**Background**

Packing lines that change product often still have people opening flat cardboard cases by hand. The work is dull, and guarded machines take up too much floor. We need a six-axis collaborative arm with a vacuum gripper that picks up a flat case, folds it open, holds it square and carries it to the packing place, with people working alongside.

**Goals**

- Reach 1,249 mm, from the column's axis to the middle of the tool face.
- Carry 10 kg at the tool face, gripper included, at any reach.
- Make a quarter turn about the column, stretched out and fully loaded, in 1.2 s or less.
- Turn at least 170° either way about the column.
- Return to a taught point within 0.1 mm.
- Open a case of 332 x 280 x 200 mm, which weighs 380 g. The fold takes 1 s at most.
- Stop at a contact force of 150 N. The gripper's tip must bear that force unharmed.
- If electric power fails, arm and gripper stay where they are and the case stays held.

**Constraints**

- 1,500 a year.
- Arm and gripper together weigh no more than 50 kg.
- The arm is sealed to IP67 up to the tool face. The gripper needn't be.
- The tool face follows ISO 9409-1-50-4-M6, so that customers can fit other tools.
- The arm stands on the cell's column. Four M10 screws come up through the column's top, on a 100 mm circle.
- The existing controller cabinet feeds the motors at 200 V and the rest at 24 V and 5 V. Its cables end in one 37-pole power plug and one 32-pole signal plug.
- The cell supplies air at 6 bar.
- This is a premium product: safety and long service come before price, but the price must stand comparison with other arms of this class.

**Design reasoning**

**What the stretched arm asks of each joint**

The worst case is the arm held out level with 10 kg at the tool face. I estimate the upper arm at 8 kg, elbow 6, forearm 4, wrist 3 and flange unit 1. About the shoulder's level axis, J2, that gives (8 x 0.27 + 6 x 0.54 + 4 x 0.8 + 3 x 1.08 + 1 x 1.2 + 10 x 1.24) x 9.81 = 250 N m. The same sum gives about 100 N m at the elbow, J3. J4 turns the forearm about its length, and the load can stand 219 mm off that axis, which makes 27 N m with the wrist's own weight. J5 needs 18 N m, and J6 needs 10 if the load stands 100 mm off its axis.

**Where the arm's two halves pass each other**

I make both halves 540 mm long, with a wrist step of 150 and 160 more to the tool face. Reach is √(1,240² + 150²) = 1,249 mm.

With both halves in one plane, the forearm would run into the upper arm as the elbow closes. So the upper arm stands 212 mm beside the column's axis and the elbow steps back by the same amount. Between the upper arm's tube, at most 80 in radius, and the forearm's, at most 58, at least 74 mm stays free. The price is that a fully folded forearm would meet the shoulder, and its wrist the upper arm's lower end; the controller must bar that.

**A joint with a hole through it**

A motor beside the gear is cheaper to buy. At J2, though, a 100 mm motor next to a 142 mm gear makes a link over 242 wide, with the wires passing outside. A hollow motor on the axis fits in a barrel of 158 and leaves a bore of 26 for the wires. All six joints are therefore self-contained hollow cartridges.

Strain wave gears have almost no backlash, which the 0.1 mm needs. J1 and J2 get size 32 at 160:1, good for 281 N m lasting and 484 peak. Size 25, at 140 N m, would fail at J2 but suits J3. With the flexspline held, the reduction is ratio + 1, and I count 70% efficiency. The large motor gives 2.6 x 161 x 0.7 = 293 N m, so the gear sets J2's limit. J3 has 140 N m. J5 and J6 have 38 from a 0.46 N m motor on size 17. J4 uses that motor on size 20 and has 51; the larger gear is there for its output bearing, which carries the forearm's tilting moment.

Each rotor has a spring-applied brake. J2's holds 4 x 161 = 644 N m, J3's 242, J4's 113, and J5's and J6's 85.

To notice a contact, every joint measures torque at its output. The sensor is a 7075 wheel with eight spokes. In the large one each spoke is 14 deep and 11 long, and narrows to 9 in the middle. At 484 N m it carries 1,390 N, a shear of 1,390 / (9 x 14) = 11 MPa. That strains it by only about 0.02%, so how finely the gauges notice a contact is to be tested. Two separate bridges and data channels check each other. A guide tube turns with the output and brings its angle back through the rotor, so one board reads both motor and output.

**Links that can be screwed together from inside**

The five links are bent tubes with decks and screw bosses inside. Milling from solid can't reach round the bend, and pressure die casting can't release the hollow. I use A356, gravity die cast on sand cores and heat treated, then milled only at joints and cover seats. At 1,500 a year that pays for steel dies. Walls are 4.5, and 5.5 in the upper arm. Even the whole 250 N m at its waist gives only 250,000 / (π x 53² x 5.5) = 5 MPa, so casting and stiffness set the wall.

A slanted cut across each corner opens the way to the wires' plugs and, in upper arm, forearm and wrist, lets a straight driver reach the joint screws. Moulded PC-ABS covers close the cuts on foam gaskets, squeezed from 2 to 1.2 mm. Metal sleeves take the screws' preload, so the plastic doesn't creep. Lip seals close the gaps between links.

The cartridges' housings, shafts and flanges are round, so they are turned: aluminium for housings, hardened steel for shafts under their seals. Motors, gears, brakes, bearings and seals are bought.

**Thirty-seven and thirty-two poles**

Six motors take 24 poles, six brakes 12 and the earth one: 37. Six encoders take 24. Separate lines to six torque sensors would overrun the signal plug, so the sensors are chained on six poles, and the last two feed the tool: 32. No pole is spare.

Wires twist along each joint's axis. J3's straight stretch is 209 mm and its range ±285°, which makes 1,364° a metre against the 1,400 that the screened pairs bear. J1 gets 1,099. J6's loose fine wires get 225 / 0.111 = 2,030; whether they bear it is to be tested. The looms are held on both sides of each joint and part at plug pairs under two covers. The gripper's air runs outside in a strapped conduit, since a hose would crowd the wires in the wrist's 13 mm bores.

**Folding a case on the arm**

A folding rail in the cell would be simple, but every case would have to travel to it. I put the fold on the gripper. Four 50 mm cups lift the flat case by one panel; a hinged side plate swings down, folds the next panel and holds it with two cups of its own.

Held level, the plate and its fittings need about 0.7 kg x 0.19 m + 0.2 kg x 0.29 m, or 2 N m. A vane actuator on the hinge gives 5 N m at the cell's 6 bar. Shock absorbers rated for 3 J end the swing; the plate brings about 0.3 J and the actuator about 0.5 J more over their stroke.

A push of 150 N at the plate's foot, toward the case, acts 411 mm below the hinge. The lower stop is 50 below it and, with the actuator's own push, takes (150 x 0.411 + 5) / 0.05 = 1,330 N. Where the 5 mm plate narrows to 108 mm it bends at 150 x 265 / (108 x 25 / 6) = 88 MPa, and its two ears at the hinge bend about as much. That is about half of what 5052-H32 yields at. Round the striker the stop's force is concentrated, and that spot must be tested. Pushed the other way, the plate gives way at about 12 N, rising to 17 with its own weight, until it stands level. From there the upper stop, 40 from the hinge, takes (150 x 0.411 + 5) / 0.04 = 1,670 N. The ears then bend beside their screw holes at 150 x 411 / (86 x 25 / 6) = 172 MPa, nine tenths of yield: the gripper's weakest spot. That is for an even share, but the push comes down 10 mm from one ear's middle and 92 from the other's, and 12% more brings the nearer ear to yield. The ears must be made thicker or wider before release.

**Building and opening it**

Each cartridge is built and run in on the bench. Shoulder and elbow take theirs there; then the arm grows from the base outward. The shoulder is screwed on from below, through the base, and the next links through the slanted openings. The forearm's eight screws wait captive in its deck, and a long key reaches them down the tube. The elbow's wires go in before the forearm, and the wrist's before J6; the cable box with its loom and then the covers close the arm, and the gripper follows. For service, a cover comes off, the plugs part and the next link is unscrewed; then twelve screws release the drive.

**Check against the brief**

- Reach: met, 1,249 mm.
- Payload: met by calculation, 250 of 281 N m at J2, on estimated masses. The gripper takes about 4 kg of the 10. Anyone who adds 10 kg on top of it asks J2 for about 300 N m, more than it can hold for long.
- Quarter turn: met by calculation with nobody near. Inertia is about 26 kg m², and J1's rotor adds some 22 through the gear. With 281 N m the arm reaches 120°/s in 2.09 x 48 / 281 = 0.36 s and turns 90° in 0.75 + 0.36 = 1.1 s; with 60 kg m² instead of 48 it would still make 1.2. The controller must slow it when people are near, since the tip moves at 1.25 x 2.09 = 2.6 m/s. The arm itself can't tell that they are, so a safety laser scanner comes in the box with it, to stand at the column's foot and be wired to the cabinet; the model doesn't have it. The controller allows full speed only while the scanner reports its field empty. Before the arm may work beside people, the cabinet must be checked for a two-channel safety input, and the field must cover every side from which they can come, as far out as the measured time to slow down asks; the column hides what lies behind it from one scanner, so that side must be closed off or get a second; the contact test must set the slower speed, at which a quarter turn may well take more than 1.2 s. Whether the buyer needs the 1.2 s beside people too is still to be asked.
- Turn about the column: met, 190° either way against 170. No joint of the arm has a hard stop; monitored limits alone protect the wires. They must be safety-rated and keep count of turns without power, since the encoders repeat after each turn.
- Return within 0.1 mm: to be tested.
- Case: the actuator's 180°/s folds the panel in 0.5 s; to be tested on real board.
- Contact at 150 N: to be tested, both the stopping and the plate, round its striker and at its ears, which have little in hand and must be strengthened first.
- Power failure: met for the arm by its brakes, and for the case by ejectors that stay on as long as the cell gives air, but missed for a raised side plate. The plate has no brake; a closed-centre valve shuts air in to hold it, and how long that lasts is to be tested. Air creeps past a vane, so a raised plate will sink in time: before release, the hinge needs a spring-applied brake that holds well over the level plate's 2 N m. The tool's 24 V feed can't carry one as it is: even J3's brake, of 2 N m, draws 0.5 A, and with the valves' 3 W that makes 0.5 + 3 / 24 = 0.63 A on a fuse of 0.5. The brake's size, its seat on the hinge, its feed and its switching have still to be worked out, and the model doesn't have it.
- Mass: met on estimate, 45 kg of 50 with gripper and case: 40 for the arm, 5 for the rest.
- IP67: to be tested. The joint seals run on the aluminium housings, whose tracks need a hard coat that the model doesn't name yet.
- Tool face and column: met, four M6 on a 50 mm circle and four M10 on 100. Both plugs: the poles agree, 37 and 32, but the buyer must still name the plugs' make and pin order.
- Long service: not shown. The life of gears and bearings over the packing cycle has to be worked out, and the wires' twisting tested.
- Price: not costed; it must be, and compared with other arms of this class, before release. Six torque sensors, five cored castings and the laser scanner are what it pays for.

design.py (build123d, millimetres) builds the pieces and their assembly, and ends with product, the parts list, where each made piece names the folder of its shop programs. Part 1 of 4:

FILE: design.py
"""Six-axis collaborative arm, 10 kg, reach 1249, with a vacuum gripper that opens cardboard cases."""

import functools
import math
from collections import defaultdict
from dataclasses import dataclass, replace

from build123d import *


# ---------------------------------------------------------------- axes and pose
J2_HEIGHT = 245
UPPER_ARM_LENGTH = 540
FOREARM_LENGTH = 540
ARM_STEP = 212  # the upper arm stands this far beside J1
WRIST_STEP = 150
FLANGE_REACH = 160
J1_ANGLE, J2_ANGLE, J3_ANGLE = -60, 18, 10  # J2 from upright, J3 from level; the flange looks down

# Each drive's mounting face, measured from the corner of the link that carries it.
J1_FACE, J2_FACE, J3_FACE, J4_FACE, J5_FACE, J6_FACE = 133, 120, 90, 99, 66, 84
JOINT_GAP = 1

# ---------------------------------------------------------------- fits and threads
LEAD_IN = 0.5
PILOT_PLAY = 0.06  # comes off the spigot
PRESS = 0.04  # goes onto the spigot
GLUE_GAP, WIDE_GLUE_GAP = 0.06, 0.1
PILOT_DEPTH = 3
PITCH = {3: 0.5, 4: 0.7, 5: 0.8, 6: 1, 8: 1.25, 10: 1.5}
CLEARANCE = {3: 3.4, 4: 4.5, 5: 5.5, 6: 6.6, 8: 9}
COUNTERBORE = {3: 6, 4: 7.5, 5: 9, 6: 11, 8: 14}
EARTH_RING_T, LOCK_WASHER_T = 0.8, 0.5  # under an M4 earth screw: a ring terminal, on a toothed washer that bites the bare seat
CAP_HEAD = {3: (5.5, 2.5), 4: (7, 3), 5: (8.5, 4), 6: (10, 5), 8: (13, 6)}  # ISO 4762: head, key
WASHER = {4: (4.3, 9, 0.8), 5: (5.3, 10, 1), 6: (6.4, 12, 1.6)}  # ISO 7089, 300 HV: bore, outside, thickness

# ---------------------------------------------------------------- drives
BEARING_WIDTH, TAIL_BEARING_WIDTH = 7, 4
TAIL_GLUE_GAP, TAIL_PLAY = 0.02, 0.04  # round the tail bearing, and in it before the guide tube is anodised
SPRING_GAP = 1.5
REAR_PLATE_T = 6
GEAR_PILOT = 2
BOARD_T = 1.6
CODE_RING_T, CODE_HUB_LENGTH = 1.5, 4
CODE_GAP = 1.3  # from the board: a chip of 0.9, and 0.4 of air
SPACER_T = 2
GEAR_EFFICIENCY = 0.7  # with the drag of the rotor's two lip seals
GEAR_SCREW_ANGLES = (30, 120, 210, 300)  # between the mounting screws
SPOKES = 8
HUB_DOWEL_ANGLES = (17, 197)
HUB_DOWEL_POSITION = 0.015  # both dowels are round, so their holes are held this close in flange and sensor
GAUGE_PIN_ANGLES, GAUGE_PIN_PITCH, GAUGE_PIN_D, GAUGE_PIN_HOLE = (158, 338), 1.5, 0.6, 0.8
TIE_BAR_T, TIE_BAR_WIDTH, TIE_SLOT, TIE_SLOT_PITCH = 2, 10, (5, 2.4), 7
STANDOFF_ANGLES = (90, 210, 330)
STANDOFF_STUDS = {20: 5, 25: 6, 30: 6}  # length: stud; behind the small rear plate's threads lies the motor housing
ENCODER_PLUG_ANGLE = 45
PLATE_SCREW_ANGLES = (30, 150, 270)


@dataclass(frozen=True)
class Drive:
    """One size of joint cartridge. z = 0 is its mounting face, +z leads to the output. Bolt circles are (diameter, thread, count, screw length).
    average and peak lie within the gear's limits for average and for repeated torque. The motors give their torque without end at 16 to 21 kPa of shear in the air gap."""

    name: str
    motor: str  # the size whose motor, brake and encoders it has
    coding: str  # the name of its motor, brake and encoder board, which differ by their sockets
    poles: tuple  # of those three sockets
    post_width: float  # of the motor's socket
    gear_size: int
    ratio: int
    average: int
    peak: int
    motor_torque: float
    watts: int
    amps: float
    brake_torque: float
    flange_d: float
    flange_t: float
    body_d: float
    mount_bolts: tuple
    mount_boss: float
    gear_screw: int  # length of the screws that hold the gear on the motor housing
    dowel: tuple
    joint_seal: tuple  # outside, width
    stator: tuple  # outside, bore, length, end winding
    bearing: tuple  # number, bore, outside
    spring: tuple  # strip, free height
    shaft_seal: tuple  # outside, width
    shaft_bore: float
    neck: float  # both ends of the rotor shaft
    nose_seal: tuple  # outside, width
    tail_bearing: tuple  # number, bore, outside
    code_ring: tuple  # bore, outside, pole pairs, pole width
    tube: tuple  # outside, wall
    brake: tuple  # outside, length, screw length, hub length
    brim_t: float
    race_d: float
    race_top: float
    gear_length: float
    spline_d: float
    spline_bore: float
    spline_bolts: tuple
    output_o_ring: tuple  # bore, cord
    output_t: float
    hub_d: float
    hub_rise: float
    hub_boss: float  # under the output flange, where the hub's blind holes need it
    hub_bore: float
    hub_bolts: tuple
    sensor_d: float
    sensor_t: float
    rim_bore: float
    spoke_width: float
    deck_bolts: tuple
    deck_t: float
    ledge: float

    rated = property(lambda s: min(s.average, math.floor(s.motor_torque * (s.ratio + 1) * GEAR_EFFICIENCY)))
    front = property(lambda s: s.flange_t + GEAR_PILOT)
    seal_top = property(lambda s: s.front - 2)
    spring_top = property(lambda s: s.seal_top - s.shaft_seal[1] - 0.5)
    bearing_top = property(lambda s: s.spring_top - SPRING_GAP)
    floor = property(lambda s: s.bearing_top - BEARING_WIDTH)
    stack_top = property(lambda s: s.floor - 1 - s.stator[3])
    stack_end = property(lambda s: s.floor - 1 - s.stator[2] + s.stator[3])
    rear = property(lambda s: s.floor - s.stator[2] - 2 - PILOT_DEPTH)
    plate_back = property(lambda s: s.rear - REAR_PLATE_T)
    brake_hub_end = property(lambda s: s.plate_back - s.brake[3])
    brake_end = property(lambda s: s.plate_back - s.brake[1])
    shaft_end = property(lambda s: s.brake_end + 1)
    standoff = property(lambda s: s.brake[1] + 7)
    standoff_circle = property(lambda s: s.brake[0] + 8)
    board_back = property(lambda s: s.plate_back - s.standoff - BOARD_T)
    tail_hub_end = property(lambda s: s.plate_back - s.standoff + CODE_GAP + CODE_RING_T)
    tail = property(lambda s: s.board_back - CODE_GAP - CODE_HUB_LENGTH)
    socket_x = property(lambda s: s.brake[0] / 2 + 4.4)
    pitch_d = property(lambda s: round(s.gear_size * 2.54))
    gear_top = property(lambda s: s.flange_t + s.gear_length)
    cam_top = property(lambda s: s.gear_top - GEAR_PILOT - 1)
    nose_floor = property(lambda s: s.gear_top - GEAR_PILOT + s.nose_seal[1])
    hub_top = property(lambda s: s.gear_top + s.output_t + s.hub_rise)
    boss_d = property(lambda s: s.hub_bolts[0] + s.hub_bolts[1] + 4)
    tube_top = property(lambda s: s.hub_top + 1)
    face = property(lambda s: s.hub_top + s.sensor_t)
    deck_back = property(lambda s: s.face + s.deck_t)
    seal_floor = property(lambda s: JOINT_GAP + 1 + s.joint_seal[1])
    heads_top = property(lambda s: s.flange_t + s.race_top + s.mount_bolts[1])


LARGE = Drive(  # J2
    "Large", motor="Large", coding="Large", poles=(6, 2, 7), post_width=14, gear_size=32, ratio=160, average=281, peak=484, motor_torque=2.6, watts=880, amps=4.9, brake_torque=4,
    flange_d=142, flange_t=10, body_d=116, mount_bolts=(132, 5, 12, 50), mount_boss=20, gear_screw=35, dowel=(4, 10), joint_seal=(150, 6),
    stator=(100, 64, 36, 5), bearing=(6808, 40, 52), spring=(0.6, 3.5), shaft_seal=(47, 4), shaft_bore=31, neck=35, nose_seal=(42, 4),
    tail_bearing=(6706, 30, 37), code_ring=(41, 56, 64, 1.28), tube=(30, 2), brake=(80, 23, 25, 14),
    brim_t=4, race_d=114, race_top=27, gear_length=44, spline_d=110, spline_bore=84, spline_bolts=(100, 5, 16, 12), output_o_ring=(87, 1.5),
    output_t=9, hub_d=76, hub_rise=1, hub_boss=5, hub_bore=36, hub_bolts=(56, 8, 6, 16),
    sensor_d=122, sensor_t=14, rim_bore=98, spoke_width=9, deck_bolts=(110, 6, 8, 20), deck_t=8, ledge=10)
SWIVEL = replace(LARGE, coding="Swivel", poles=(8, 3, 8))  # J1: the same with wider sockets, so that no plug of the shoulder fits the other drive
MEDIUM = Drive(  # J3
    "Medium", motor="Medium", coding="Medium", poles=(8, 3, 8), post_width=14, gear_size=25, ratio=120, average=140, peak=217, motor_torque=1.7, watts=650, amps=3.6, brake_torque=2,
    flange_d=110, flange_t=26, body_d=92, mount_bolts=(102, 4, 12, 60), mount_boss=17.5, gear_screw=30, dowel=(4, 10), joint_seal=(118, 6),
    stator=(76, 49, 34, 5), bearing=(6806, 30, 42), spring=(0.5, 3.2), shaft_seal=(37, 4), shaft_bore=21, neck=25, nose_seal=(32, 4),
    tail_bearing=(6704, 20, 27), code_ring=(41, 56, 64, 1.28), tube=(20, 1), brake=(64, 18, 20, 11),
    brim_t=4, race_d=88, race_top=23, gear_length=37, spline_d=85, spline_bore=66, spline_bolts=(77, 4, 16, 10), output_o_ring=(68, 1),
    output_t=8, hub_d=57, hub_rise=3, hub_boss=0, hub_bore=27, hub_bolts=(42, 6, 6, 12),
    sensor_d=92, sensor_t=11, rim_bore=72, spoke_width=6, deck_bolts=(82, 5, 8, 16), deck_t=7, ledge=9)
SMALL = Drive(  # J5 and J6
    "Small", motor="Small", coding="Small", poles=(6, 2, 7), post_width=11, gear_size=17, ratio=120, average=51, peak=70, motor_torque=0.46, watts=230, amps=1.4, brake_torque=0.7,
    flange_d=80, flange_t=8, body_d=66, mount_bolts=(74, 3, 12, 35), mount_boss=15, gear_screw=22, dowel=(3, 8), joint_seal=(86, 4),
    stator=(53, 33, 21, 4), bearing=(6804, 20, 32), spring=(0.4, 2.8), shaft_seal=(26, 4), shaft_bore=16, neck=18, nose_seal=(24, 3),
    tail_bearing=(6702, 15, 21), code_ring=(20, 34, 32, 1.5), tube=(15, 1), brake=(48, 13, 16, 7),
    brim_t=3, race_d=63, race_top=17, gear_length=26, spline_d=60, spline_bore=44, spline_bolts=(54, 3, 16, 8), output_o_ring=(46, 1),
    output_t=6, hub_d=40, hub_rise=2, hub_boss=0, hub_bore=19, hub_bolts=(30, 4, 6, 10),
    sensor_d=67, sensor_t=8, rim_bore=51, spoke_width=4, deck_bolts=(59, 4, 6, 14), deck_t=6, ledge=3)
ROLL = replace(  # J4: the small motor on the next gear, whose output bearing takes the forearm's tilting moment, 187 N m at most
    SMALL, name="Roll", gear_size=20, ratio=160, flange_d=90, mount_bolts=(84, 3, 12, 35), mount_boss=13, gear_screw=25, joint_seal=(98, 4),
    race_d=73, race_top=19, gear_length=29, spline_d=70, spline_bore=53, spline_bolts=(63, 3, 16, 8), output_o_ring=(55, 1),
    hub_d=47, hub_rise=4, hub_bore=22, hub_bolts=(35, 5, 6, 12), sensor_d=77, sensor_t=10, rim_bore=59, spoke_width=4.5, deck_bolts=(68, 4, 8, 16))

GEAR_GRAMS = {32: (330, 900, 780, 520, 370), 25: (170, 450, 330, 230, 150), 20: (90, 260, 190, 130, 80), 17: (65, 190, 130, 90, 55)}
GEAR_PARTS = ("flexspline", "outer race", "inner race", "circular spline", "wave generator")
MOTOR_GRAMS = {"Large": (1000, 280, 560, 70), "Medium": (570, 145, 290, 35), "Small": (170, 35, 110, 14)}
MOTOR_PARTS = ("stator", "magnet ring", "brake", "brake disc")

# ---------------------------------------------------------------- links
LINK_WALL, UPPER_ARM_WALL = 4.5, 5.5
COVER_WALL = 3
SIDE_BLEND = 22  # the crease between two legs fades out with this radius
GASKET_T, SEAM = 1.5, 1  # closed-cell foam, free and squeezed
COVER_GASKET_T, COVER_SEAM = 2, 1.2  # under the moulded covers, whose rims may warp
LIMITER_D = {3: 6, 4: 8}  # DIN 988 rings lie in the gaskets of the metal lids at each screw, and set the squeeze
COVER_SEAT = 4  # screw seats above the seam
COVER_RECESS_D = 8
SLEEVE_D, SLEEVE_HEAD = 6.2, (7.7, 0.8)  # a cover's compression limiter, and its head's diameter and thickness
COVER_SCREW_INSET = 8
LUG_D, LUG_DEPTH, EARTH_LUG_D, EARTH_INSET = 14, 14, 10, 7
TIE_POST_D = 8  # cast across the hollow, for the harness
CLEAT, CLEAT_NECK, CLEAT_TIE = (19, 12), 6, 12  # a tongue cast on a post: the loom is tied round its neck, this far from the post's middle
RACK_WIDTH, RACK_PITCH, RACK_TIE = 28, 14, 7  # a slotted bar across the hollow: one rung for each plug pair, this far from its middle
WEB_T, TIE_NOTCH = 5, 6  # of both


@dataclass(frozen=True)
class Corner:
    """Two round legs that meet square at the origin. Rows are (distance along the leg, radius); throat and crown round the inside and the outside."""

    leg_x: tuple
    leg_y: tuple
    throat: float
    crown: float


@dataclass(frozen=True)
class Opening:
    """The slanted cut across a corner: its tilt from the Y leg's axis, its distance from the corner, the bearings of its screws."""

    tilt: float
    distance: float
    screws: tuple
    far: bool = False


@dataclass(frozen=True, eq=False)
class Link:
    """A cast link. mounts carry a drive, hubs and the root are screwed to one; each is (drive, the drive's frame)."""

    corners: tuple
    openings: tuple
    mounts: tuple = ()
    hubs: tuple = ()
    root: tuple = ()
    posts: tuple = ()  # each with a cleat for the harness
    racks: tuple = ()  # x, y, the side of its slots along the link, and its rungs
    wall: float = LINK_WALL


def on_x_leg(place, way=1, y=0):
    return Plane((place, y, 0), x_dir=(0, 0, way), z_dir=(way, 0, 0))


def on_y_leg(place, way=1):
    return Plane((0, place, 0), x_dir=(0, 0, -way), z_dir=(0, way, 0))


# Green rings: where each ends in its drive's frame, its radius at the joint and at that end, and the radius of its seat.
BASE_RING = (36, 79, 76, 73.5)
FOREARM_RING = (53, 56, 54, 50)
WRIST_RING = (19, 47, 47, 44)
RING_SEAT = 6

# The forearm's screws stand where a straight driver passes its posts and lugs. Each is captive in the deck, in an O-ring
ROOT_SCREW_ANGLES = (-46, -16, 16, 65, 115, 164, 196, 226)
KEEPER, KEEPER_SEAT = (4, 1), (5.7, 1.2)  # bore and cord; the counterbore's diameter and depth

LOWER_HUB, UPPER_HUB, WRIST_HUB = ARM_STEP - J2_FACE, ARM_STEP - J3_FACE, WRIST_STEP - J5_FACE
FOREARM_ROOT = FOREARM_LENGTH - J4_FACE
WAIST = 300
FOUR_SCREWS = (38, 142, 218, 322)

SHOULDER = Link(
    corners=(Corner(((0, 79), (J2_FACE, 79)), ((0, 79), (J1_FACE, 79)), 18, 42),),
    openings=(Opening(45, 2, FOUR_SCREWS),),
    mounts=((LARGE, on_y_leg(J1_FACE)), (LARGE, on_x_leg(J2_FACE))))
UPPER_ARM = Link(
    corners=(Corner(((0, 80), (LOWER_HUB - JOINT_GAP, 79)), ((0, 80), (80, 73), (180, 61), (WAIST, 56)), 10, 80),
             Corner(((0, 65), (UPPER_HUB - JOINT_GAP, 63)), ((0, 65), (70, 60), (160, 56), (UPPER_ARM_LENGTH - WAIST, 56)), 10, 62)),
    openings=(Opening(24, 32, (0, 50, 126, 234, 310)), Opening(22, 21, (0, 60, 132, 228, 300), far=True)),
    hubs=((LARGE, on_x_leg(LOWER_HUB, -1)), (MEDIUM, on_x_leg(UPPER_HUB, -1, UPPER_ARM_LENGTH))),
    posts=((-32, 176), (-17, 74), (-24, UPPER_ARM_LENGTH - 70)), racks=((-14, 112, -1, 5),), wall=UPPER_ARM_WALL)
ELBOW = Link(
    corners=(Corner(((0, 66), (J3_FACE, 63)), ((0, 66), (75, 57), (J4_FACE, 56)), 14, 64),),
    openings=(Opening(45, 8, FOUR_SCREWS),),
    mounts=((MEDIUM, on_x_leg(J3_FACE)), (ROLL, on_y_leg(J4_FACE))))
FOREARM = Link(
    corners=(Corner(((0, 58), (56, 47), (J5_FACE, 46)), ((0, 58), (80, 46), (160, 44), (FOREARM_ROOT - FOREARM_RING[0], FOREARM_RING[2])), 12, 62),),
    openings=(Opening(37, 2, (38, 138, 222, 322)),),
    mounts=((SMALL, on_x_leg(J5_FACE)),),
    root=((ROLL, on_y_leg(FOREARM_ROOT, -1)),),
    posts=((0, 120),), racks=((0, 60, 1, 4),))
WRIST = Link(
    corners=(Corner(((0, 59), (70, 47), (WRIST_HUB - JOINT_GAP, 46)), ((0, 59), (70, 48), (J6_FACE, 47)), 18, 62),),
    openings=(Opening(45, 10, FOUR_SCREWS),),
    mounts=((SMALL, on_y_leg(J6_FACE)),),
    hubs=((SMALL, on_x_leg(WRIST_HUB, -1)),))

# Status light, in the frame of the shoulder's opening.
LENS_LENGTH, LENS_WIDTH, LENS_DRAFT, LENS_PLAY = 104, 9, 2, 0.16
LENS_REBATE, LENS_LEDGE = 1.5, 2.5  # depth under the skin, and width of the ledge
LIGHT_BOARD = (52, 44)
LIGHT_BOARD_HEIGHT, LIGHT_BOSS_D = 68, 6
LIGHT_SCREWS, LIGHT_PLUGS = ((0, -17), (0, 17)), ((-7.5, 8.5), (7.5, 8.5))

# ---------------------------------------------------------------- base
STAND_PLATE_D, STAND_PLATE_T = 204, 16
COLUMN_BOLTS = (100, 10, 4)  # to the cell's column, which is left out
FOOT_D, FOOT_HEIGHT = 190, 20
FLARE_RADIUS = 110
FOOT_BOLTS = (172, 8, 4, 30)
FOOT_SEAT, FOOT_SCALLOP_D = 17, 16
FOOT_PIN, FOOT_PIN_ANGLES, DIAMOND_LAND = (8, 20), (36, 216), 2.4  # a round and a diamond pin locate the foot on its stand
J1_HEIGHT = J2_HEIGHT - J1_FACE
BASE_HEIGHT = J1_HEIGHT - BASE_RING[0]
BASE_DECK = J1_HEIGHT - LARGE.face
BASE_NECK_BORE = 143
CELLAR_D = 128  # the room under the deck
FOOT_POCKET = (83, 11, 18, 50)  # radius, width, depth, arc
BOTTOM_PLATE_D, BOTTOM_PLATE_T, BOTTOM_RECESS, BOTTOM_BOLTS = 147, 1.5, 5.5, (138, 3, 6, 8)
PAD_REACH, PAD_WIDTH, PAD_HEIGHT = 96, 68, 72
BOX_WIDTH, BOX_HEIGHT, BOX_DEPTH, BOX_CENTRE, BOX_CORNER, BOX_BEVEL = 62, 68, 26, 37, 6, 1
BOX_ROOM, BOX_FLOOR = (35, 60), 5
BOX_LEDGE, BOX_LEDGE_DEPTH, BOX_EARTH = (52, 36), 8, (21.5, 8)
BASE_EARTH = (0, -55)  # under the deck
BOX_SCREWS = [(x, y) for x in (-26, 26) for y in (-28, 28)]
POWER_SOCKET, SIGNAL_SOCKET = (28, 1, -15.5), (20, 1, 19.5)  # thread, pitch, height from the box's middle; a box spanner turns each beside the other
POWER_PLUG, SIGNAL_PLUG, TOOL_PLUG = (28, 40, 15), (20, 38, 11), (8, 24, 4.4)  # coupling, length, cable
CABINET_CABLE_ENDS = {"Power": (55, -36, 215), "Signal": (75, -12, 190)}  # from the box's middle
CABLE_WAY_D, CABLE_WAY_HEIGHT = 20, 17  # open from the box to the cellar, so that the loom's finished plugs pass
LOOM_CLAMP, LOOM_CLAMP_AT = (10, 16, 9, 2), (57, 12)  # bore, outside, width, foot; its screw's place under the deck

# ---------------------------------------------------------------- flange unit, in the frame of the J6 drive
TOOL_FACE = FLANGE_REACH - J6_FACE
FLANGE_HOUSING_END, TOOL_FLANGE_BACK = 71, 66
FLANGE_ROOM_D, TOOL_FLANGE_D, TOOL_FLANGE_BOLTS = 68, 88, (79, 3, 6, 8)
FLANGE_O_RING, FLANGE_GROOVE = (69, 1.5), (70.8, 2, 1.15)  # bore, cord; mean diameter, width, depth
FLANGE_LID_D, FLANGE_LID_T = 62, 0.5  # closes the tool's screw holes from behind
ISO_CIRCLE, ISO_SPIGOT, ISO_RECESS, ISO_RECESS_DEPTH, ISO_PIN = 50, 63, 31.5, 6, 6  # ISO 9409-1-50-4-M6
TOOL_SOCKET_HEIGHT = 60.5
FLANGE_GROMMET = (2.6, 6, 2)  # bore, shank, head; in the mouth of J6's output flange

# ---------------------------------------------------------------- gripper, from the middle of the tool face, z up
# The top cups lift a flat case while the side plate stands level above it. The plate swings down, and its joggled foot folds the next panel.
# Its own cups hold that panel square. At each end it runs onto a shock absorber, and stops on that one's side-load adapter 5 degrees before the actuator's vane would.
# The strikers come in 6 and 7 degrees off the axis. The adapter's guided pin takes up to 25, and pushes the piston rod straight.
ADAPTER_D, ADAPTER_STEP, ADAPTER_NECK, ADAPTER_LENGTH = 92, 46, 84, 86
ADAPTER_BORE, ADAPTER_DECK, ADAPTER_BOLTS = 64, 8, (74, 5, 4, 16)
ADAPTER_WALL, ADAPTER_FOOT = 3, 16
FRAME_T = 8
FRAME_X, FRAME_Y = (-85, 120), (-134, 138)
FRAME_PRONG = 14  # between two prongs the frame ends at the hinge's axis, a finger's width from the side plate
FRAME_WINDOWS = ((-35, -89, 56, 26), (68, -89, 62, 26), (80, 10, 58, 84), (-62, 10, 24, 84), (28, 106, 116, 44), (10, 61, 84, 26), (-64, 95, 20, 66))  # middle and size
TOP_CUPS = [(x, y) for y in (-60, 116) for x in (-42, 98)]
HINGE_Y, HINGE_RISE = -112, 20
HINGE_Z = HINGE_RISE - ADAPTER_LENGTH
BLOCK_T, BLOCK_WIDTH, BLOCK_HEIGHT, BLOCK_CORNER, BLOCK_SCREWS = 12, 44, 36, 8, 15
BLOCK_DOWELS = 6
FRAME_PIN, FRAME_PIN_LAND = (4, 10), 0.8  # a round and a diamond pin locate the adapter, and each hinge block, on the frame
PIVOT_D, BUSH_D, BUSH_LENGTH, PIVOT_DEPTH = 10, 12, 9, 18
KEY_WIDTH, KEY_LENGTH, KEY_SEAT, KEYWAY, KEY_PLACE = 3, 12, 1.8, 1.4, 21  # DIN 6885 A: depth in shaft and hub; from the actuator's face
BEAM_WIDTH, BEAM_HEIGHT, BEAM_PLAY = 38, 24, 1.2
BEAM_X = (FRAME_X[0] + BLOCK_T + BEAM_PLAY, FRAME_X[1] - BLOCK_T - BEAM_PLAY)
BEAM_FRONT = BEAM_WIDTH - BEAM_HEIGHT / 2
BEAM_END, BEAM_WEB = 24, 17  # left standing beside and before the notch
SET_SCREWS = [(BEAM_X[0] + 8, 0), (BEAM_X[1] - 8, 0)]
FLAP_T, FLAP_BEND_RADIUS = 5, 12.5
FLAP_Y = HINGE_Y - BEAM_FRONT
FLAP_X = (-80, 28, 108)  # left edge, right edge of the tongue, right edge of the head
FLAP_Z = (-108, -167, -212, -402, -482)  # top, start and end of the slope, joggle, bottom
FLAP_EARS, FLAP_EAR_WIDTH, FLAP_EAR_TOP = (-36, 66), 54, -55
FLAP_SCREWS = [x + step for x in FLAP_EARS for step in (-9, 9)]
JOGGLE, JOGGLE_ANGLE = 22, 40
MANIFOLD, MANIFOLD_CORNER, MANIFOLD_AT = (84, 70, 18), 4, (-26, -358)
MANIFOLD_FOOT = (11, 7)  # width and thickness of the ledge for its two screws
MANIFOLD_SCREWS = [(-(MANIFOLD[0] + MANIFOLD_FOOT[0]) / 2, y) for y in (-25, 25)]
MANIFOLD_CUPS, MANIFOLD_PORT, GALLERY_DEPTH = (-27, 27), 14, 11
MANIFOLD_POCKET, MANIFOLD_POCKET_DEPTH = (28, 22, 7), 14
MANIFOLD_POCKETS = [(x, y) for x in (-23, 23) for y in (-20, 20)]
HOSE_D, HOSE_CLIP_AT, HOSE_CLIP_RISE = 6, (-68, -185), 7
ACTUATOR = (65, 50)  # length, square
ABSORBER_D, ABSORBER_PITCH, ABSORBER_LENGTH, ABSORBER_STROKE, PLUNGER_D, PLUNGER_LENGTH = 10, 1, 51, 5, 6, 20
SIDE_ADAPTER = (14, 15, 10)  # outside, length, and the length of its pin's guide
STRIKER = (12, 3, 5)  # a hardened button in the side plate: across flats, height, thread
ABSORBER_NUT = (16, 5)  # ISO 4035: across flats, thickness
STOP_X, LOWER_STOP_ARM, UPPER_STOP_ARM = 15, 50, 40  # the absorbers' place along the hinge, and their distances from it
STOP_BLOCK, STOP_BLOCK_SCREWS = (20, 30, 30), (-8, 8)
STOP_LEVER, STOP_LEVER_SCREWS = (20, 8, 60), (-5.5, 5.5)  # width, thickness, length
VALVE, VALVE_AT, VALVE_SCREWS = (120, 36, 42), (10, 70), (-52, 52)
CASE_X, CASE_Y, CASE_Z, CASE_WALL = (-72, 128), (HINGE_Y, 168), (-467, -135), 4
CASE_FLAP, CASE_FLAP_TAPER = 200, 24

# ---------------------------------------------------------------- conduit
CONDUIT_D, CONDUIT_BORE = 23, 17
CONDUIT_START = (-30, -305, 20)
CONDUIT_WAY = (  # in the product's frame: up to the first holder, and from each holder onward
    ((-50, -300, 100), (-75, -285, 195), (-80, -265, 275), (-68, -238, 375)), (),
    ((40, -230, 700), (48, -205, 765), (62, -110, 805), (92, 50, 815), (150, 195, 775), (255, 195, 715), (345, 70, 695)), (),
    ((600, -60, 748), (592, -215, 745), (630, -360, 765), (740, -345, 845), (795, -150, 868), (715, -50, 785)))
UPPER_ARM_STRAPS, FOREARM_STRAPS = (239, 346), (243, 362)  # from J2, from J3
STRAP_WIDTH, STRAP_T, STRAP_PITCH = 6, 1.6, 9
SHORT_HOLDER, LONG_HOLDER = 24, 50  # from the link's skin to the middle of the conduit


# ================================================================ sketches and holes
BELOW = (Align.CENTER, Align.CENTER, Align.MAX)
ABOVE = (Align.CENTER, Align.CENTER, Align.MIN)


def polar(circle, angles):
    return [(circle / 2 * math.cos(math.radians(a)), circle / 2 * math.sin(math.radians(a))) for a in angles]


def bolt_circle(bolts):
    """Even places on a circle, half a step off the X axis, where the dowel sits."""
    return polar(bolts[0], [(k + 0.5) * 360 / bolts[2] for k in range(bolts[2])])


def from_above(z, frame=Plane.XY):
    return frame.offset(z)


def from_below(z):
    return Plane((0, 0, z), x_dir=(-1, 0, 0), z_dir=(0, 0, -1))


def chamfered(corners):
    """A closed outline of (a, b) or (a, b, chamfer), with its chamfers cut."""
    outline = []
    for k, corner in enumerate(corners):
        if len(corner) == 2:
            outline.append(corner)
            continue
        for other in (corners[k - 1], corners[(k + 1) % len(corners)]):
            share = corner[2] / math.dist(corner[:2], other[:2])
            outline.append((corner[0] + (other[0] - corner[0]) * share, corner[1] + (other[1] - corner[1]) * share))
    return outline


def half_section(corners):
    """The sketch that a turned piece is revolved from: (radius, z)."""
    with BuildSketch(Plane.XZ) as sketch:
        Polygon(*chamfered(corners), align=None)
    return sketch.sketch


def band(bore, outside, z0, z1):
    return half_section([(bore / 2, z0), (outside / 2, z0), (outside / 2, z1), (bore / 2, z1)])


def turned(corners, frame=Plane.XY):
    with BuildPart() as body:
        revolve(half_section(corners), Axis.Z)
    return frame.location * body.part.solid()


@dataclass
class Holes:
    """Like holes in one face, which looks along its plane's +z. Tapped holes are d across for the thread's length, and the core size below."""

    plane: Plane
    places: list
    d: float
    depth: float
    through: bool = True
    thread: float = 0
    pitch: float = 0
    reamed: bool = False
    counterbore: tuple = ()
    point: float = 140


def clearance_holes(plane, places, screw, depth, sunk=0):
    return Holes(plane, places, CLEARANCE[screw], depth, counterbore=(COUNTERBORE[screw], sunk) if sunk else ())


def tapped_through(plane, places, screw, depth, pitch=0):
    return Holes(plane, places, screw, depth, thread=depth, pitch=pitch or PITCH[screw])


def tapped_blind(plane, places, screw, thread):
    return Holes(plane, places, screw, thread + math.ceil(3 * PITCH[screw]), through=False, thread=thread, pitch=PITCH[screw])


def hole_tools(sets):
    """The solids that these holes take out."""
    tools = []
    for holes in sets:
        steps = [holes.counterbore] if holes.counterbore else []
        steps += [(holes.d, holes.thread), (holes.d - holes.pitch, holes.depth)] if 0 < holes.thread < holes.depth else [(holes.d, holes.depth)]
        tops = [0, *(depth for _, depth in steps)]
        corners = [corner for (d, depth), top in zip(steps, tops) for corner in ((d / 2, -top), (d / 2, -depth))]
        point = 0 if holes.through else steps[-1][0] / 2 / math.tan(math.radians(holes.point / 2))
        tool = turned([(0, 0), *corners, (0, -holes.depth - point)])
        tools += [holes.plane.location * Pos(x, y) * tool for x, y in holes.places]
    return tools


# ================================================================ the links' skin
def radius_at(rows, place):
    """A leg's radius, on a curve through its rows that never overshoots them."""
    rates = [(rb - ra) / (b - a) for (a, ra), (b, rb) in zip(rows, rows[1:])]
    slopes = [0, *(2 * p * q / (p + q) if p * q > 0 else 0 for p, q in zip(rates, rates[1:])), rates[-1]]
    for k, ((a, ra), (b, rb)) in enumerate(zip(rows, rows[1:])):
        if place <= b:
            t = max(place - a, 0) / (b - a)
            return ra + (rb - ra) * t * t * (3 - 2 * t) + (b - a) * t * (1 - t) * (slopes[k] * (1 - t) - slopes[k + 1] * t)
    return rows[-1][1]


def corner_line(corner, angle, wall):
    """A line of the skin, in along the X leg and out along the Y leg. Angle 0 runs through the throat, 180 over the crown."""
    inward, upward = math.cos(math.radians(angle)), math.sin(math.radians(angle))
    throat, crown = corner.throat + wall, corner.crown - wall
    bend = SIDE_BLEND + (throat - crown) / 2 * inward + ((throat + crown) / 2 - SIDE_BLEND) * inward**2
    x = y = 0
    for _ in range(4):
        x, y = inward * (radius_at(corner.leg_y, y) - wall), inward * (radius_at(corner.leg_x, x) - wall)

    def leg(rows, start):
        first, steps = start + 1.25 * bend, max(3, round(rows[-1][0] / 55))
        places = [start + 0.56 * bend, *(first + (rows[-1][0] - first) * (k / steps) ** 1.2 for k in range(steps + 1))]
        return [(place, inward * (radius_at(rows, place) - wall), upward * (radius_at(rows, place) - wall)) for place in places]

    return [Vector(a, b, z) for a, b, z in reversed(leg(corner.leg_x, x))] + [Vector(b, a, z) for a, b, z in leg(corner.leg_y, y)]


def skin_line(link, angle, wall=0):
    """The same from end to end of a link, faired like a batten."""
    line = corner_line(link.corners[0], angle, wall)
    for corner in link.corners[1:]:
        line += [Vector(p.X, UPPER_ARM_LENGTH - p.Y, p.Z) for p in corner_line(corner, angle, wall)[-2::-1]]
    for _ in range(2):
        halved = [p for a, b, c in zip(line, line[1:], line[2:]) for p in ((a + b) / 2, (a + b * 6 + c) / 8)]
        line = [line[0], *halved, (line[-2] + line[-1]) / 2, line[-1]]
    return [line[0], *((a + b * 4 + c) / 6 for a, b, c in zip(line, line[1:], line[2:])), line[-1]]


@functools.cache
def skin(link, wall=0):
    """A link's outer body, lofted over its lines; with wall, the room inside."""
    upper = Face.make_surface_from_array_of_points([skin_line(link, angle, wall) for angle in range(0, 181, 5)], tol=0.04, min_deg=4, max_deg=4)
    halves = {1: upper, -1: upper.mirror(Plane.XY)}
    ridge = skin_line(link, 90, wall)
    ends = [Face(Wire([min(half.edges(), key=lambda edge: (edge @ 0.5 - Vector(p.X, p.Y, p.Z * side)).length) for side, half in halves.items()]))
            for p in (ridge[0], ridge[-1])]
    return Solid(Shell([*halves.values(), *ends]))


def skin_radius(link, place):
    """The radius of a link's long leg."""
    ridge = skin_line(link, 90)
    a, b = next((a, b) for a, b in zip(ridge, ridge[1:]) if a.Y <= place < b.Y)
    return a.Z + (b.Z - a.Z) * (place - a.Y) / (b.Y - a.Y)


def seam_plane(opening):
    """+z leads out of the opening, +x along the link's Y leg."""
    c, s, way = math.cos(math.radians(opening.tilt)), math.sin(math.radians(opening.tilt)), -1 if opening.far else 1
    return Plane((0, UPPER_ARM_LENGTH * opening.far, 0), x_dir=(-s, c * way, 0), z_dir=(-c, -s * way, 0)).offset(opening.distance)


def beyond(opening, height=0):
    """All of the corner that lies outside an opening."""
    return seam_plane(opening).location * Solid.make_box(300, 200, 120, Plane((-150, -100, height)))


@functools.cache
def seam_face(link, opening, wall=0, height=0):
    """The skin's section at an opening, laid flat."""
    plane = seam_plane(opening).offset(height)
    return plane.to_local_coords((skin(link, wall) & Face.make_rect(300, 200, plane)).faces()[0])


@functools.cache
def cover_screws(link, opening):
    """Each screw's place in the opening, and the direction from there to the wall."""
    rim = seam_face(link, opening, 0, COVER_SEAT).outer_wire()
    points, middle = [rim @ (k / 360) for k in range(360)], rim.bounding_box().center()
    screws = []
    for bearing in opening.screws:
        side, aim = (-1 if bearing > 180 else 1), Vector(*polar(2, [min(bearing, 360 - bearing)])[0])
        k = max(range(360), key=lambda k: (points[k] - middle).normalized().dot(aim))
        out = (points[(k + 1) % 360] - points[k - 1]).cross(Vector(0, 0, 1)).normalized() if bearing else aim
        out *= math.copysign(1, out.dot(aim))
        place = points[k] - out * COVER_SCREW_INSET
        screws.append((round(place.X), side * round(place.Y) if bearing else 0, side * round(math.degrees(math.atan2(out.Y, out.X)))))
    return screws


def lugs(link, opening, plane):
    """Tongues that reach in from the wall to each cover screw."""
    with BuildSketch(plane) as sketch:
        with Locations(*[Location((x, y), angle) * Pos(12, 0) for x, y, angle in cover_screws(link, opening)]):
            SlotCenterToCenter(24, LUG_D)
    return sketch.sketch


def cover_places(link, opening):
    return [(x, y) for x, y, _ in cover_screws(link, opening)]


def earth_places(link, opening):
    """Lugs at the sides of an opening: the link's earth screw, and from the upper hub on, the screw of the second bond"""
    room = seam_face(link, opening, link.wall).bounding_box()
    return [(round(room.center().X), side * round(room.max.Y - EARTH_INSET)) for side in ((1,) if link in (SHOULDER, UPPER_ARM) else (1, -1))]


# ================================================================ cast links
def mount_bore(size):
    """The seat of a drive's body."""
    r = size.body_d / 2
    return [(0, 0), (r + LEAD_IN, 0), (r, -LEAD_IN), (r, -size.mount_boss - 1), (0, -size.mount_boss - 1)]


def deck_seat(size):
    """The pilot and deck that a torque sensor's rim is screwed to."""
    return [(size.sensor_d / 2, size.face - PILOT_DEPTH, LEAD_IN), (size.sensor_d / 2, size.face), (size.rim_bore / 2, size.face)]


def skirt_wall(size):
    """The room round a gear."""
    r = size.flange_d / 2 + 1.5
    return [(r, size.seal_floor), (r, size.heads_top + 2), (size.sensor_d / 2 + size.ledge, size.face - PILOT_DEPTH)]


def hub_bore(size):
    r = size.joint_seal[0] / 2
    seal_seat = [(r + LEAD_IN, JOINT_GAP), (r, JOINT_GAP + LEAD_IN), (r, size.seal_floor)]
    return [(0, JOINT_GAP), *seal_seat, *skirt_wall(size), *deck_seat(size), (size.rim_bore / 2, size.deck_back + 1), (0, size.deck_back + 1)]


def root_spigot(size):
    """The forearm's root: a deck, with a seat for the green ring round it."""
    r, z = FOREARM_RING[3] - WIDE_GLUE_GAP / 2, FOREARM_RING[0] - RING_SEAT
    return [(0, z), (r, z, LEAD_IN), (r, FOREARM_RING[0] + 1), (0, FOREARM_RING[0] + 1)]


def root_bore(size):
    z, r, bore = FOREARM_RING[0] - RING_SEAT, size.sensor_d / 2 + size.ledge, size.rim_bore / 2
    return [(0, z - 1), (r, z - 1), (r, size.face - PILOT_DEPTH), *deck_seat(size), (bore, size.deck_back + 1), (0, size.deck_back + 1)]


def mount_holes(size, frame):
    circle, screw, _, length = size.mount_bolts
    return [tapped_blind(frame, bolt_circle(size.mount_bolts), screw, length - size.flange_t - size.race_top + 1.5),
            Holes(frame, polar(circle, [0]), size.dowel[0], size.dowel[1] / 2 + 2, through=False, reamed=True)]


def deck_holes(size, frame):
    """Drilled from the drive's side."""
    plane = Plane(frame.location * from_below(size.face).location)
    return [Holes(plane, deck_places(size), CLEARANCE[size.deck_bolts[1]], size.deck_t, counterbore=KEEPER_SEAT if size is ROLL else ()),
            Holes(plane, polar(size.deck_bolts[0], [90]), size.dowel[0], size.deck_t, reamed=True)]


def deck_places(size):
    return polar(size.deck_bolts[0], ROOT_SCREW_ANGLES) if size is ROLL else [(-y, x) for x, y in bolt_circle(size.deck_bolts)]


def cover_holes(link, opening):
    return [tapped_blind(seam_plane(opening), cover_places(link, opening) + earth_places(link, opening), 4, 8.5)]


def cleat_plane(post):
    """+x leads along the cleat toward the nearer corner, +z to the side on which the loom lies."""
    return Plane((*post, 0), x_dir=(0, 1 if post[1] > WAIST else -1, 0), z_dir=(-1, 0, 0))


def cleat(post):
    with BuildSketch(cleat_plane(post)) as sketch:
        RectangleRounded(*CLEAT, 2, align=(Align.MIN, Align.CENTER))
        with Locations((CLEAT_TIE, 0)), GridLocations(0, CLEAT_NECK + TIE_NOTCH, 1, 2):
            RectangleRounded(TIE_NOTCH, TIE_NOTCH, 1.5, mode=Mode.SUBTRACT)
    return sketch.sketch


def rack(x, y, side, rungs):
    with BuildSketch(Plane((x, y, 0), x_dir=(0, side, 0), z_dir=(-1, 0, 0))) as sketch:
        Rectangle(RACK_WIDTH, 200)
        with Locations((RACK_TIE, 0)), GridLocations(0, RACK_PITCH, 1, rungs + 1):
            RectangleRounded(TIE_NOTCH, TIE_NOTCH, 1.5, mode=Mode.SUBTRACT)
    return sketch.sketch


@functools.cache
def link_room(link):
    """A link's hollow, with the bosses, decks, lugs and posts that stand in it"""
    with BuildPart() as room:
        add(skin(link, link.wall))
        for size, frame in link.mounts:
            r = size.flange_d / 2 + (9 if size is ROLL else 5)
            add(turned([(0, 1), (r, 1), (r, -size.mount_boss), (0, -size.mount_boss)], frame), mode=Mode.SUBTRACT)
        for size, frame in link.hubs:
            r = size.joint_seal[0] / 2 + 2
            add(turned([(0, 0), (r, 0), (r, size.deck_back, 6), (0, size.deck_back)], frame), mode=Mode.SUBTRACT)
        for size, frame in link.root:
            add(turned([(0, 0), (FOREARM_RING[1], 0), (FOREARM_RING[1], size.deck_back + 12), (size.sensor_d / 2 + 4, size.deck_back), (0, size.deck_back)], frame), mode=Mode.SUBTRACT)
        for opening in link.openings:
            extrude(lugs(link, opening, seam_plane(opening).offset(-LUG_DEPTH)), LUG_DEPTH + COVER_SEAT, mode=Mode.SUBTRACT)
            with BuildSketch(seam_plane(opening).offset(-LUG_DEPTH)):
                with Locations(*[Location((x, y), math.copysign(90, y)) * Pos(12, 0) for x, y in earth_places(link, opening)]):
                    SlotCenterToCenter(24, EARTH_LUG_D)
            extrude(amount=LUG_DEPTH + COVER_SEAT, mode=Mode.SUBTRACT)
        for place in link.posts:
            with Locations(place):
                Cylinder(TIE_POST_D / 2, 200, mode=Mode.SUBTRACT)
            extrude(cleat(place), WEB_T / 2, both=True, mode=Mode.SUBTRACT)
        for place in link.racks:
            extrude(rack(*place), WEB_T / 2, both=True, mode=Mode.SUBTRACT)
    return room.part.solids().sort_by(SortBy.VOLUME)[-1]


def cast_link(link):
    with BuildPart() as casting:
        add(skin(link))
        add(link_room(link), mode=Mode.SUBTRACT)
        holes = []
        for opening in link.openings:
            add(beyond(opening), mode=Mode.SUBTRACT)
            holes += cover_holes(link, opening)
        for size, frame in link.mounts:
            add(turned(mount_bore(size), frame), mode=Mode.SUBTRACT)
            holes += mount_holes(size, frame)
        for size, frame in link.hubs:
            add(turned(hub_bore(size), frame), mode=Mode.SUBTRACT)
            holes += deck_holes(size, frame)
        for size, frame in link.root:
            add(turned(root_spigot(size), frame))
            add(turned(root_bore(size), frame), mode=Mode.SUBTRACT)
            holes += deck_holes(size, frame)
        add(hole_tools(holes), mode=Mode.SUBTRACT)
    return casting.part


def make_shoulder():
    return cast_link(SHOULDER)


def make_upper_arm():
    return cast_link(UPPER_ARM)


def make_elbow():
    return cast_link(ELBOW)


def make_forearm():
    return cast_link(FOREARM)


def make_wrist():
    return cast_link(WRIST)


# ================================================================ covers, gaskets, status light
@functools.cache
def dome(link, opening, wall=0):
    """The skin beyond an opening, standing on z = 0."""
    return seam_plane(opening).to_local_coords((skin(link, wall) & beyond(opening)).solids()[0])


def lens_window(play=0):
    """The slot over the shoulder's ridge; it widens outward."""
    with BuildPart() as window:
        with BuildSketch(Plane.XY.offset(40)):
            SlotOverall(LENS_LENGTH - play, LENS_WIDTH - play)
        extrude(amount=70, taper=-LENS_DRAFT)
    return window.part.solid()


def cover_room(link, opening):
    """The hollow of a cover, less its screw bosses"""
    with BuildPart() as room:
        add(dome(link, opening, COVER_WALL))
        extrude(lugs(link, opening, Plane.XY.offset(-1)), 70, taper=-1, mode=Mode.SUBTRACT)
        if link is SHOULDER:
            with Locations(*[(x, y, LIGHT_BOARD_HEIGHT) for x, y in LIGHT_SCREWS]):
                Cone(LIGHT_BOSS_D / 2, LIGHT_BOSS_D / 2 + 0.4, 30, align=ABOVE, mode=Mode.SUBTRACT)
                Cone(1.15, 1.05, 12, align=ABOVE)
    return room.part.solids().sort_by(SortBy.VOLUME)[-1]


def cover_cuts(link, opening):
    """Screw recesses, and the shoulder's window with the rebate for its lens."""
    hole, recess, floor = SLEEVE_D / 2, COVER_RECESS_D / 2, COVER_SEAT - SLEEVE_HEAD[1]
    pin = turned([(0, -1), (hole, -1), (hole, floor), (recess, floor), (recess + 1, floor + 60), (0, floor + 60)])
    window = [lens_window() - dome(link, opening, LENS_REBATE) + lens_window(2 * LENS_LEDGE)] if link is SHOULDER else []
    return [Pos(x, y) * pin for x, y in cover_places(link, opening)] + window


def make_cover(link, opening):
    with BuildPart() as cover:
        add(dome(link, opening))
        split(bisect_by=Plane.XY.offset(COVER_SEAM), keep=Keep.TOP)
        add(cover_room(link, opening), mode=Mode.SUBTRACT)
        add(cover_cuts(link, opening), mode=Mode.SUBTRACT)
    return cover.part


def make_cover_gasket(link, opening):
    """Its sticky back keeps it on the casting's rim."""
    with BuildPart() as window:
        extrude(seam_face(link, opening, link.wall), COVER_GASKET_T, dir=(0, 0, 1))
        extrude(lugs(link, opening, Plane.XY), COVER_GASKET_T, mode=Mode.SUBTRACT)
    with BuildPart() as gasket:
        extrude(seam_face(link, opening, 0, COVER_SEAM), COVER_GASKET_T, dir=(0, 0, 1))
        add(window.part, mode=Mode.SUBTRACT)
        with Locations(*cover_places(link, opening)):
            Hole(SLEEVE_D / 2 + 0.2)
    return gasket.part


def make_lens():
    """It lies flush in the cover's rebate, bonded all round to the ledge, onto which water presses it."""
    with BuildPart() as lens:
        add(lens_window(LENS_PLAY))
        add(dome(SHOULDER, SHOULDER.openings[0]), mode=Mode.INTERSECT)
        add(dome(SHOULDER, SHOULDER.openings[0], LENS_REBATE - WIDE_GLUE_GAP), mode=Mode.SUBTRACT)
    return lens.part


def make_light_board():
    with BuildPart() as board:
        with BuildSketch():
            RectangleRounded(*LIGHT_BOARD, 10)
            with Locations(*LIGHT_SCREWS):
                Circle(1.6, mode=Mode.SUBTRACT)
        extrude(amount=BOARD_T)
    return board.part


def ring_profile(size, ring):
    """A green ring carries a joint's lip seal, and is bonded watertight onto the link at the drive's output."""
    end, near, far, seat = ring
    seal, clear = size.joint_seal[0] / 2, size.flange_d / 2 + 1
    relief = [(seat - 1, end - RING_SEAT - 0.5), (seat - 1, size.seal_floor + 3), (clear, size.seal_floor + 3)] if seat - clear > 5 else [(clear, end - RING_SEAT - 0.5)]
    return [(seal, JOINT_GAP, LEAD_IN), (near, JOINT_GAP, 0.3), (far, end, 0.3), (seat, end, LEAD_IN), (seat, end - RING_SEAT - 0.5), *relief, (clear, size.seal_floor), (seal, size.seal_floor)]


def make_ring(size, ring):
    with BuildPart() as body:
        revolve(half_section(ring_profile(size, ring)), Axis.Z)
    return body.part


# ================================================================ base
PAD_PLANE = Plane((PAD_REACH, 0, BOX_CENTRE), x_dir=(0, 1, 0), z_dir=(1, 0, 0))
BASE_DRIVE_FRAME = from_below(J1_HEIGHT)
FOOT_PINS = polar(FOOT_BOLTS[0], FOOT_PIN_ANGLES)

def base_body(stock=0, pad_stock=0):
    """The flared foot with its pad and bolt scallops, before it is hollowed."""
    with BuildPart() as body:
        with BuildSketch(Plane.XZ):
            with BuildLine():
                neck, foot = (BASE_RING[2], BASE_HEIGHT), (FOOT_D / 2 - 0.7, FOOT_HEIGHT)
                Polyline(neck, (0, BASE_HEIGHT), (0, -stock), (FOOT_D / 2, -stock), foot)
                RadiusArc(foot, neck, FLARE_RADIUS)
            make_face()
        revolve(axis=Axis.Z)
        with BuildSketch(Plane.YZ.offset(CELLAR_D / 2 - 4)) as pad:
            Polygon((-PAD_WIDTH / 2, -stock), (PAD_WIDTH / 2, -stock), (PAD_WIDTH / 2 - 2.5, PAD_HEIGHT), (2.5 - PAD_WIDTH / 2, PAD_HEIGHT), align=None)
            fillet(pad.vertices().group_by(Axis.Y)[-1], BOX_CORNER)
        extrude(amount=PAD_REACH + pad_stock - CELLAR_D / 2 + 4)
        with BuildSketch(Plane.XY.offset(FOOT_SEAT + stock)):
            with PolarLocations(FOOT_D / 2, FOOT_BOLTS[2], 180 / FOOT_BOLTS[2]):
                SlotCenterToCenter(FOOT_D - FOOT_BOLTS[0], FOOT_SCALLOP_D)
        extrude(amount=50, taper=-1, mode=Mode.SUBTRACT)
        radius, width, depth, arc = FOOT_POCKET
        with BuildSketch(Plane.XY.offset(-2)):
            for middle in (90, 180, 270):
                SlotArc(Edge.make_circle(radius, start_angle=middle - arc / 2, end_angle=middle + arc / 2), width)
        extrude(amount=depth + 2, taper=4, mode=Mode.SUBTRACT)
    return body.part


def base_spigot():
    r, top = BASE_RING[3] - WIDE_GLUE_GAP / 2, BASE_HEIGHT + RING_SEAT
    return [(0, BASE_HEIGHT), (r, BASE_HEIGHT), (r, top, LEAD_IN), (0, top)]


def base_bore():
    """From the top: the room round the gear, the deck, the cellar, the bottom plate's recess"""
    top, ledge, under = BASE_HEIGHT + RING_SEAT, BASE_DECK + PILOT_DEPTH, BASE_DECK - LARGE.deck_t
    pilot, rim, recess = LARGE.sensor_d / 2, LARGE.rim_bore / 2, BOTTOM_PLATE_D / 2 + 0.5
    return [(0, top), (BASE_NECK_BORE / 2, top), (BASE_NECK_BORE / 2, ledge), (pilot, ledge, LEAD_IN), (pilot, BASE_DECK), (rim, BASE_DECK), (rim, under),
            (CELLAR_D / 2, under), (CELLAR_D / 2, BOTTOM_RECESS), (recess, BOTTOM_RECESS), (recess, 0), (0, 0)]


def base_holes():
    return {"top": deck_holes(LARGE, BASE_DRIVE_FRAME),
            "bottom": [clearance_holes(from_below(0), bolt_circle(FOOT_BOLTS), FOOT_BOLTS[1], FOOT_SEAT), tapped_blind(from_below(BOTTOM_RECESS), bolt_circle(BOTTOM_BOLTS), 3, 7),
                       Holes(from_below(0), [(-x, y) for x, y in FOOT_PINS], FOOT_PIN[0], FOOT_PIN[1] / 2 + 2, through=False, reamed=True)],
            "cellar": [tapped_through(from_below(BASE_DECK - LARGE.deck_t), [BASE_EARTH, (-LOOM_CLAMP_AT[0], LOOM_CLAMP_AT[1])], 4, LARGE.deck_t)],
            "pad": [tapped_blind(PAD_PLANE, BOX_SCREWS, 4, 9), Holes(PAD_PLANE, [(0, CABLE_WAY_HEIGHT - BOX_CENTRE)], CABLE_WAY_D, PAD_REACH - CELLAR_D / 2 + 1, through=False)]}


def make_base():
    with BuildPart() as base:
        add(base_body())
        revolve(half_section(base_spigot()), Axis.Z)
        revolve(half_section(base_bore()), Axis.Z, mode=Mode.SUBTRACT)
        for holes in base_holes().values():
            add(hole_tools(holes), mode=Mode.SUBTRACT)
    return base.part


def stand_plate_holes():
    top = from_above(STAND_PLATE_T)
    return [tapped_through(top, bolt_circle(FOOT_BOLTS), FOOT_BOLTS[1], STAND_PLATE_T), tapped_through(top, bolt_circle(COLUMN_BOLTS), COLUMN_BOLTS[1], STAND_PLATE_T),
            Holes(top, FOOT_PINS, FOOT_PIN[0], FOOT_PIN[1] / 2, through=False, reamed=True, point=118)]


def stand_plate_profile():
    return [(0, 0), (STAND_PLATE_D / 2, 0, 1), (STAND_PLATE_D / 2, STAND_PLATE_T, 1), (0, STAND_PLATE_T)]


def make_stand_plate():
    with BuildPart() as plate:
        revolve(half_section(stand_plate_profile()), Axis.Z)
        add(hole_tools(stand_plate_holes()), mode=Mode.SUBTRACT)
    return plate.part


def make_bottom_plate():
    with BuildPart() as plate:
        with BuildSketch():
            Circle(BOTTOM_PLATE_D / 2)
            with Locations(*bolt_circle(BOTTOM_BOLTS)):
                Circle(CLEARANCE[3] / 2, mode=Mode.SUBTRACT)
        extrude(amount=BOTTOM_PLATE_T)
    return plate.part


def make_bottom_gasket():
    with BuildPart() as gasket:
        with BuildSketch():
            Circle(BOTTOM_PLATE_D / 2 + 0.3)
            Circle(CELLAR_D / 2, mode=Mode.SUBTRACT)
            with Locations(*bolt_circle(BOTTOM_BOLTS)):
                Circle(LIMITER_D[3] / 2, mode=Mode.SUBTRACT)
        extrude(amount=GASKET_T)
    return gasket.part


def cable_box_holes():
    front = from_above(BOX_DEPTH)
    sockets = [tapped_through(front, [(0, y)], d, BOX_FLOOR, pitch) for d, pitch, y in (POWER_SOCKET, SIGNAL_SOCKET)]
    return [clearance_holes(front, BOX_SCREWS, 4, BOX_DEPTH, sunk=4.2), *sockets, tapped_blind(from_below(BOX_LEDGE_DEPTH), [BOX_EARTH], 4, 8.5)]


def make_cable_box():
    with BuildPart() as box:
        with BuildSketch():
            RectangleRounded(BOX_WIDTH, BOX_HEIGHT, BOX_CORNER)
        extrude(amount=BOX_DEPTH)
        chamfer(box.edges().group_by(Axis.Z)[-1], BOX_BEVEL)
        with BuildSketch():
            RectangleRounded(*BOX_ROOM, BOX_CORNER + 1)
        extrude(amount=BOX_DEPTH - BOX_FLOOR, mode=Mode.SUBTRACT)
        with BuildSketch():
            RectangleRounded(*BOX_LEDGE, BOX_CORNER + 1)
        extrude(amount=BOX_LEDGE_DEPTH, mode=Mode.SUBTRACT)
        add(hole_tools(cable_box_holes()), mode=Mode.SUBTRACT)
    return box.part


def make_box_gasket():
    with BuildPart() as gasket:
        with BuildSketch():
            RectangleRounded(BOX_WIDTH + 1, BOX_HEIGHT, BOX_CORNER)
            RectangleRounded(*BOX_ROOM, BOX_CORNER + 1, mode=Mode.SUBTRACT)
            with Locations(*BOX_SCREWS):
                Circle(LIMITER_D[4] / 2, mode=Mode.SUBTRACT)
        extrude(amount=GASKET_T)
    return gasket.part


# ================================================================ made pieces of a drive, in the drive's frame
def motor_housing_profile(size):
    """Flange and seal track outside; inside, the seats of stator, floating bearing (H7) with its wave spring, and shaft seal, all open to the rear."""
    rim, body, pilot = size.flange_d / 2, (size.body_d - PILOT_PLAY) / 2, (size.spline_d - PILOT_PLAY) / 2
    stator, bearing, seal, lip = (size.stator[0] + GLUE_GAP) / 2, size.bearing[2] / 2, size.shaft_seal[0] / 2, size.bearing[1] / 2 + 1
    return [(lip, size.front), (pilot, size.front, LEAD_IN), (pilot, size.flange_t), (rim, size.flange_t, LEAD_IN), (rim, 0, 0.3), (body, 0), (body, size.rear, LEAD_IN),
            (stator, size.rear, LEAD_IN), (stator, size.stack_top), (stator - 1, size.stack_top), (stator - 1, size.floor),
            (bearing, size.floor, LEAD_IN), (bearing, size.spring_top), (seal, size.spring_top, 0.3), (seal, size.seal_top), (lip, size.seal_top)]


def plate_screws(size):
    return polar((size.body_d + size.stator[0]) / 2, PLATE_SCREW_ANGLES)


def brake_screws(size):
    return polar(size.brake[0] - 7, PLATE_SCREW_ANGLES)


def standoff_places(size):
    return polar(size.standoff_circle, STANDOFF_ANGLES)


def gear_screws(size):
    return polar(size.mount_bolts[0], GEAR_SCREW_ANGLES)


def motor_housing_holes(size):
    top, screw, thread = from_above(size.flange_t), size.mount_bolts[1], size.gear_screw - size.race_top + 1.5
    return [clearance_holes(top, bolt_circle(size.mount_bolts), screw, size.flange_t),
            tapped_blind(top, gear_screws(size), screw, thread) if size.flange_t > 2 * thread else tapped_through(top, gear_screws(size), screw, size.flange_t),
            Holes(top, polar(size.mount_bolts[0], [0]), size.dowel[0], size.flange_t, reamed=True),
            tapped_blind(from_below(size.rear), plate_screws(size), 3, 7)]


def make_motor_housing(size):
    with BuildPart() as housing:
        revolve(half_section(motor_housing_profile(size)), Axis.Z)
        add(hole_tools(motor_housing_holes(size)), mode=Mode.SUBTRACT)
    return housing.part


def rear_plate_profile(size):
    """It holds the rotor's locating bearing: the brake's screws clamp the outer ring against this shoulder, so it takes the gear's thrust both ways."""
    rim, pilot, bearing, top, shoulder = size.body_d / 2 - 0.2, size.stator[0] / 2, size.bearing[2] / 2, size.rear + PILOT_DEPTH, size.plate_back + BEARING_WIDTH
    return [(bearing - 2, top), (pilot, top, LEAD_IN), (pilot, size.rear), (rim, size.rear, 0.3), (rim, size.plate_back, LEAD_IN),
            (bearing, size.plate_back, LEAD_IN), (bearing, shoulder), (bearing - 2, shoulder)]


def rear_plate_holes(size):
    back = from_below(size.plate_back)
    return [clearance_holes(back, plate_screws(size), 3, REAR_PLATE_T), tapped_through(back, brake_screws(size) + standoff_places(size), 3, REAR_PLATE_T + PILOT_DEPTH)]


def lead_notch(size):
    """The way out for the motor's leads: the middle of its round end, and its width."""
    return size.brake[0] / 2 + 1, size.post_width + 2


def make_rear_plate(size):
    with BuildPart() as plate:
        revolve(half_section(rear_plate_profile(size)), Axis.Z)
        start, width = lead_notch(size)
        with BuildSketch(Plane.XY.offset(size.plate_back)):
            SlotCenterPoint((size.body_d / 2, 0), (start, 0), width)
        extrude(amount=REAR_PLATE_T + PILOT_DEPTH, mode=Mode.SUBTRACT)
        add(hole_tools(rear_plate_holes(size)), mode=Mode.SUBTRACT)
    return plate.part
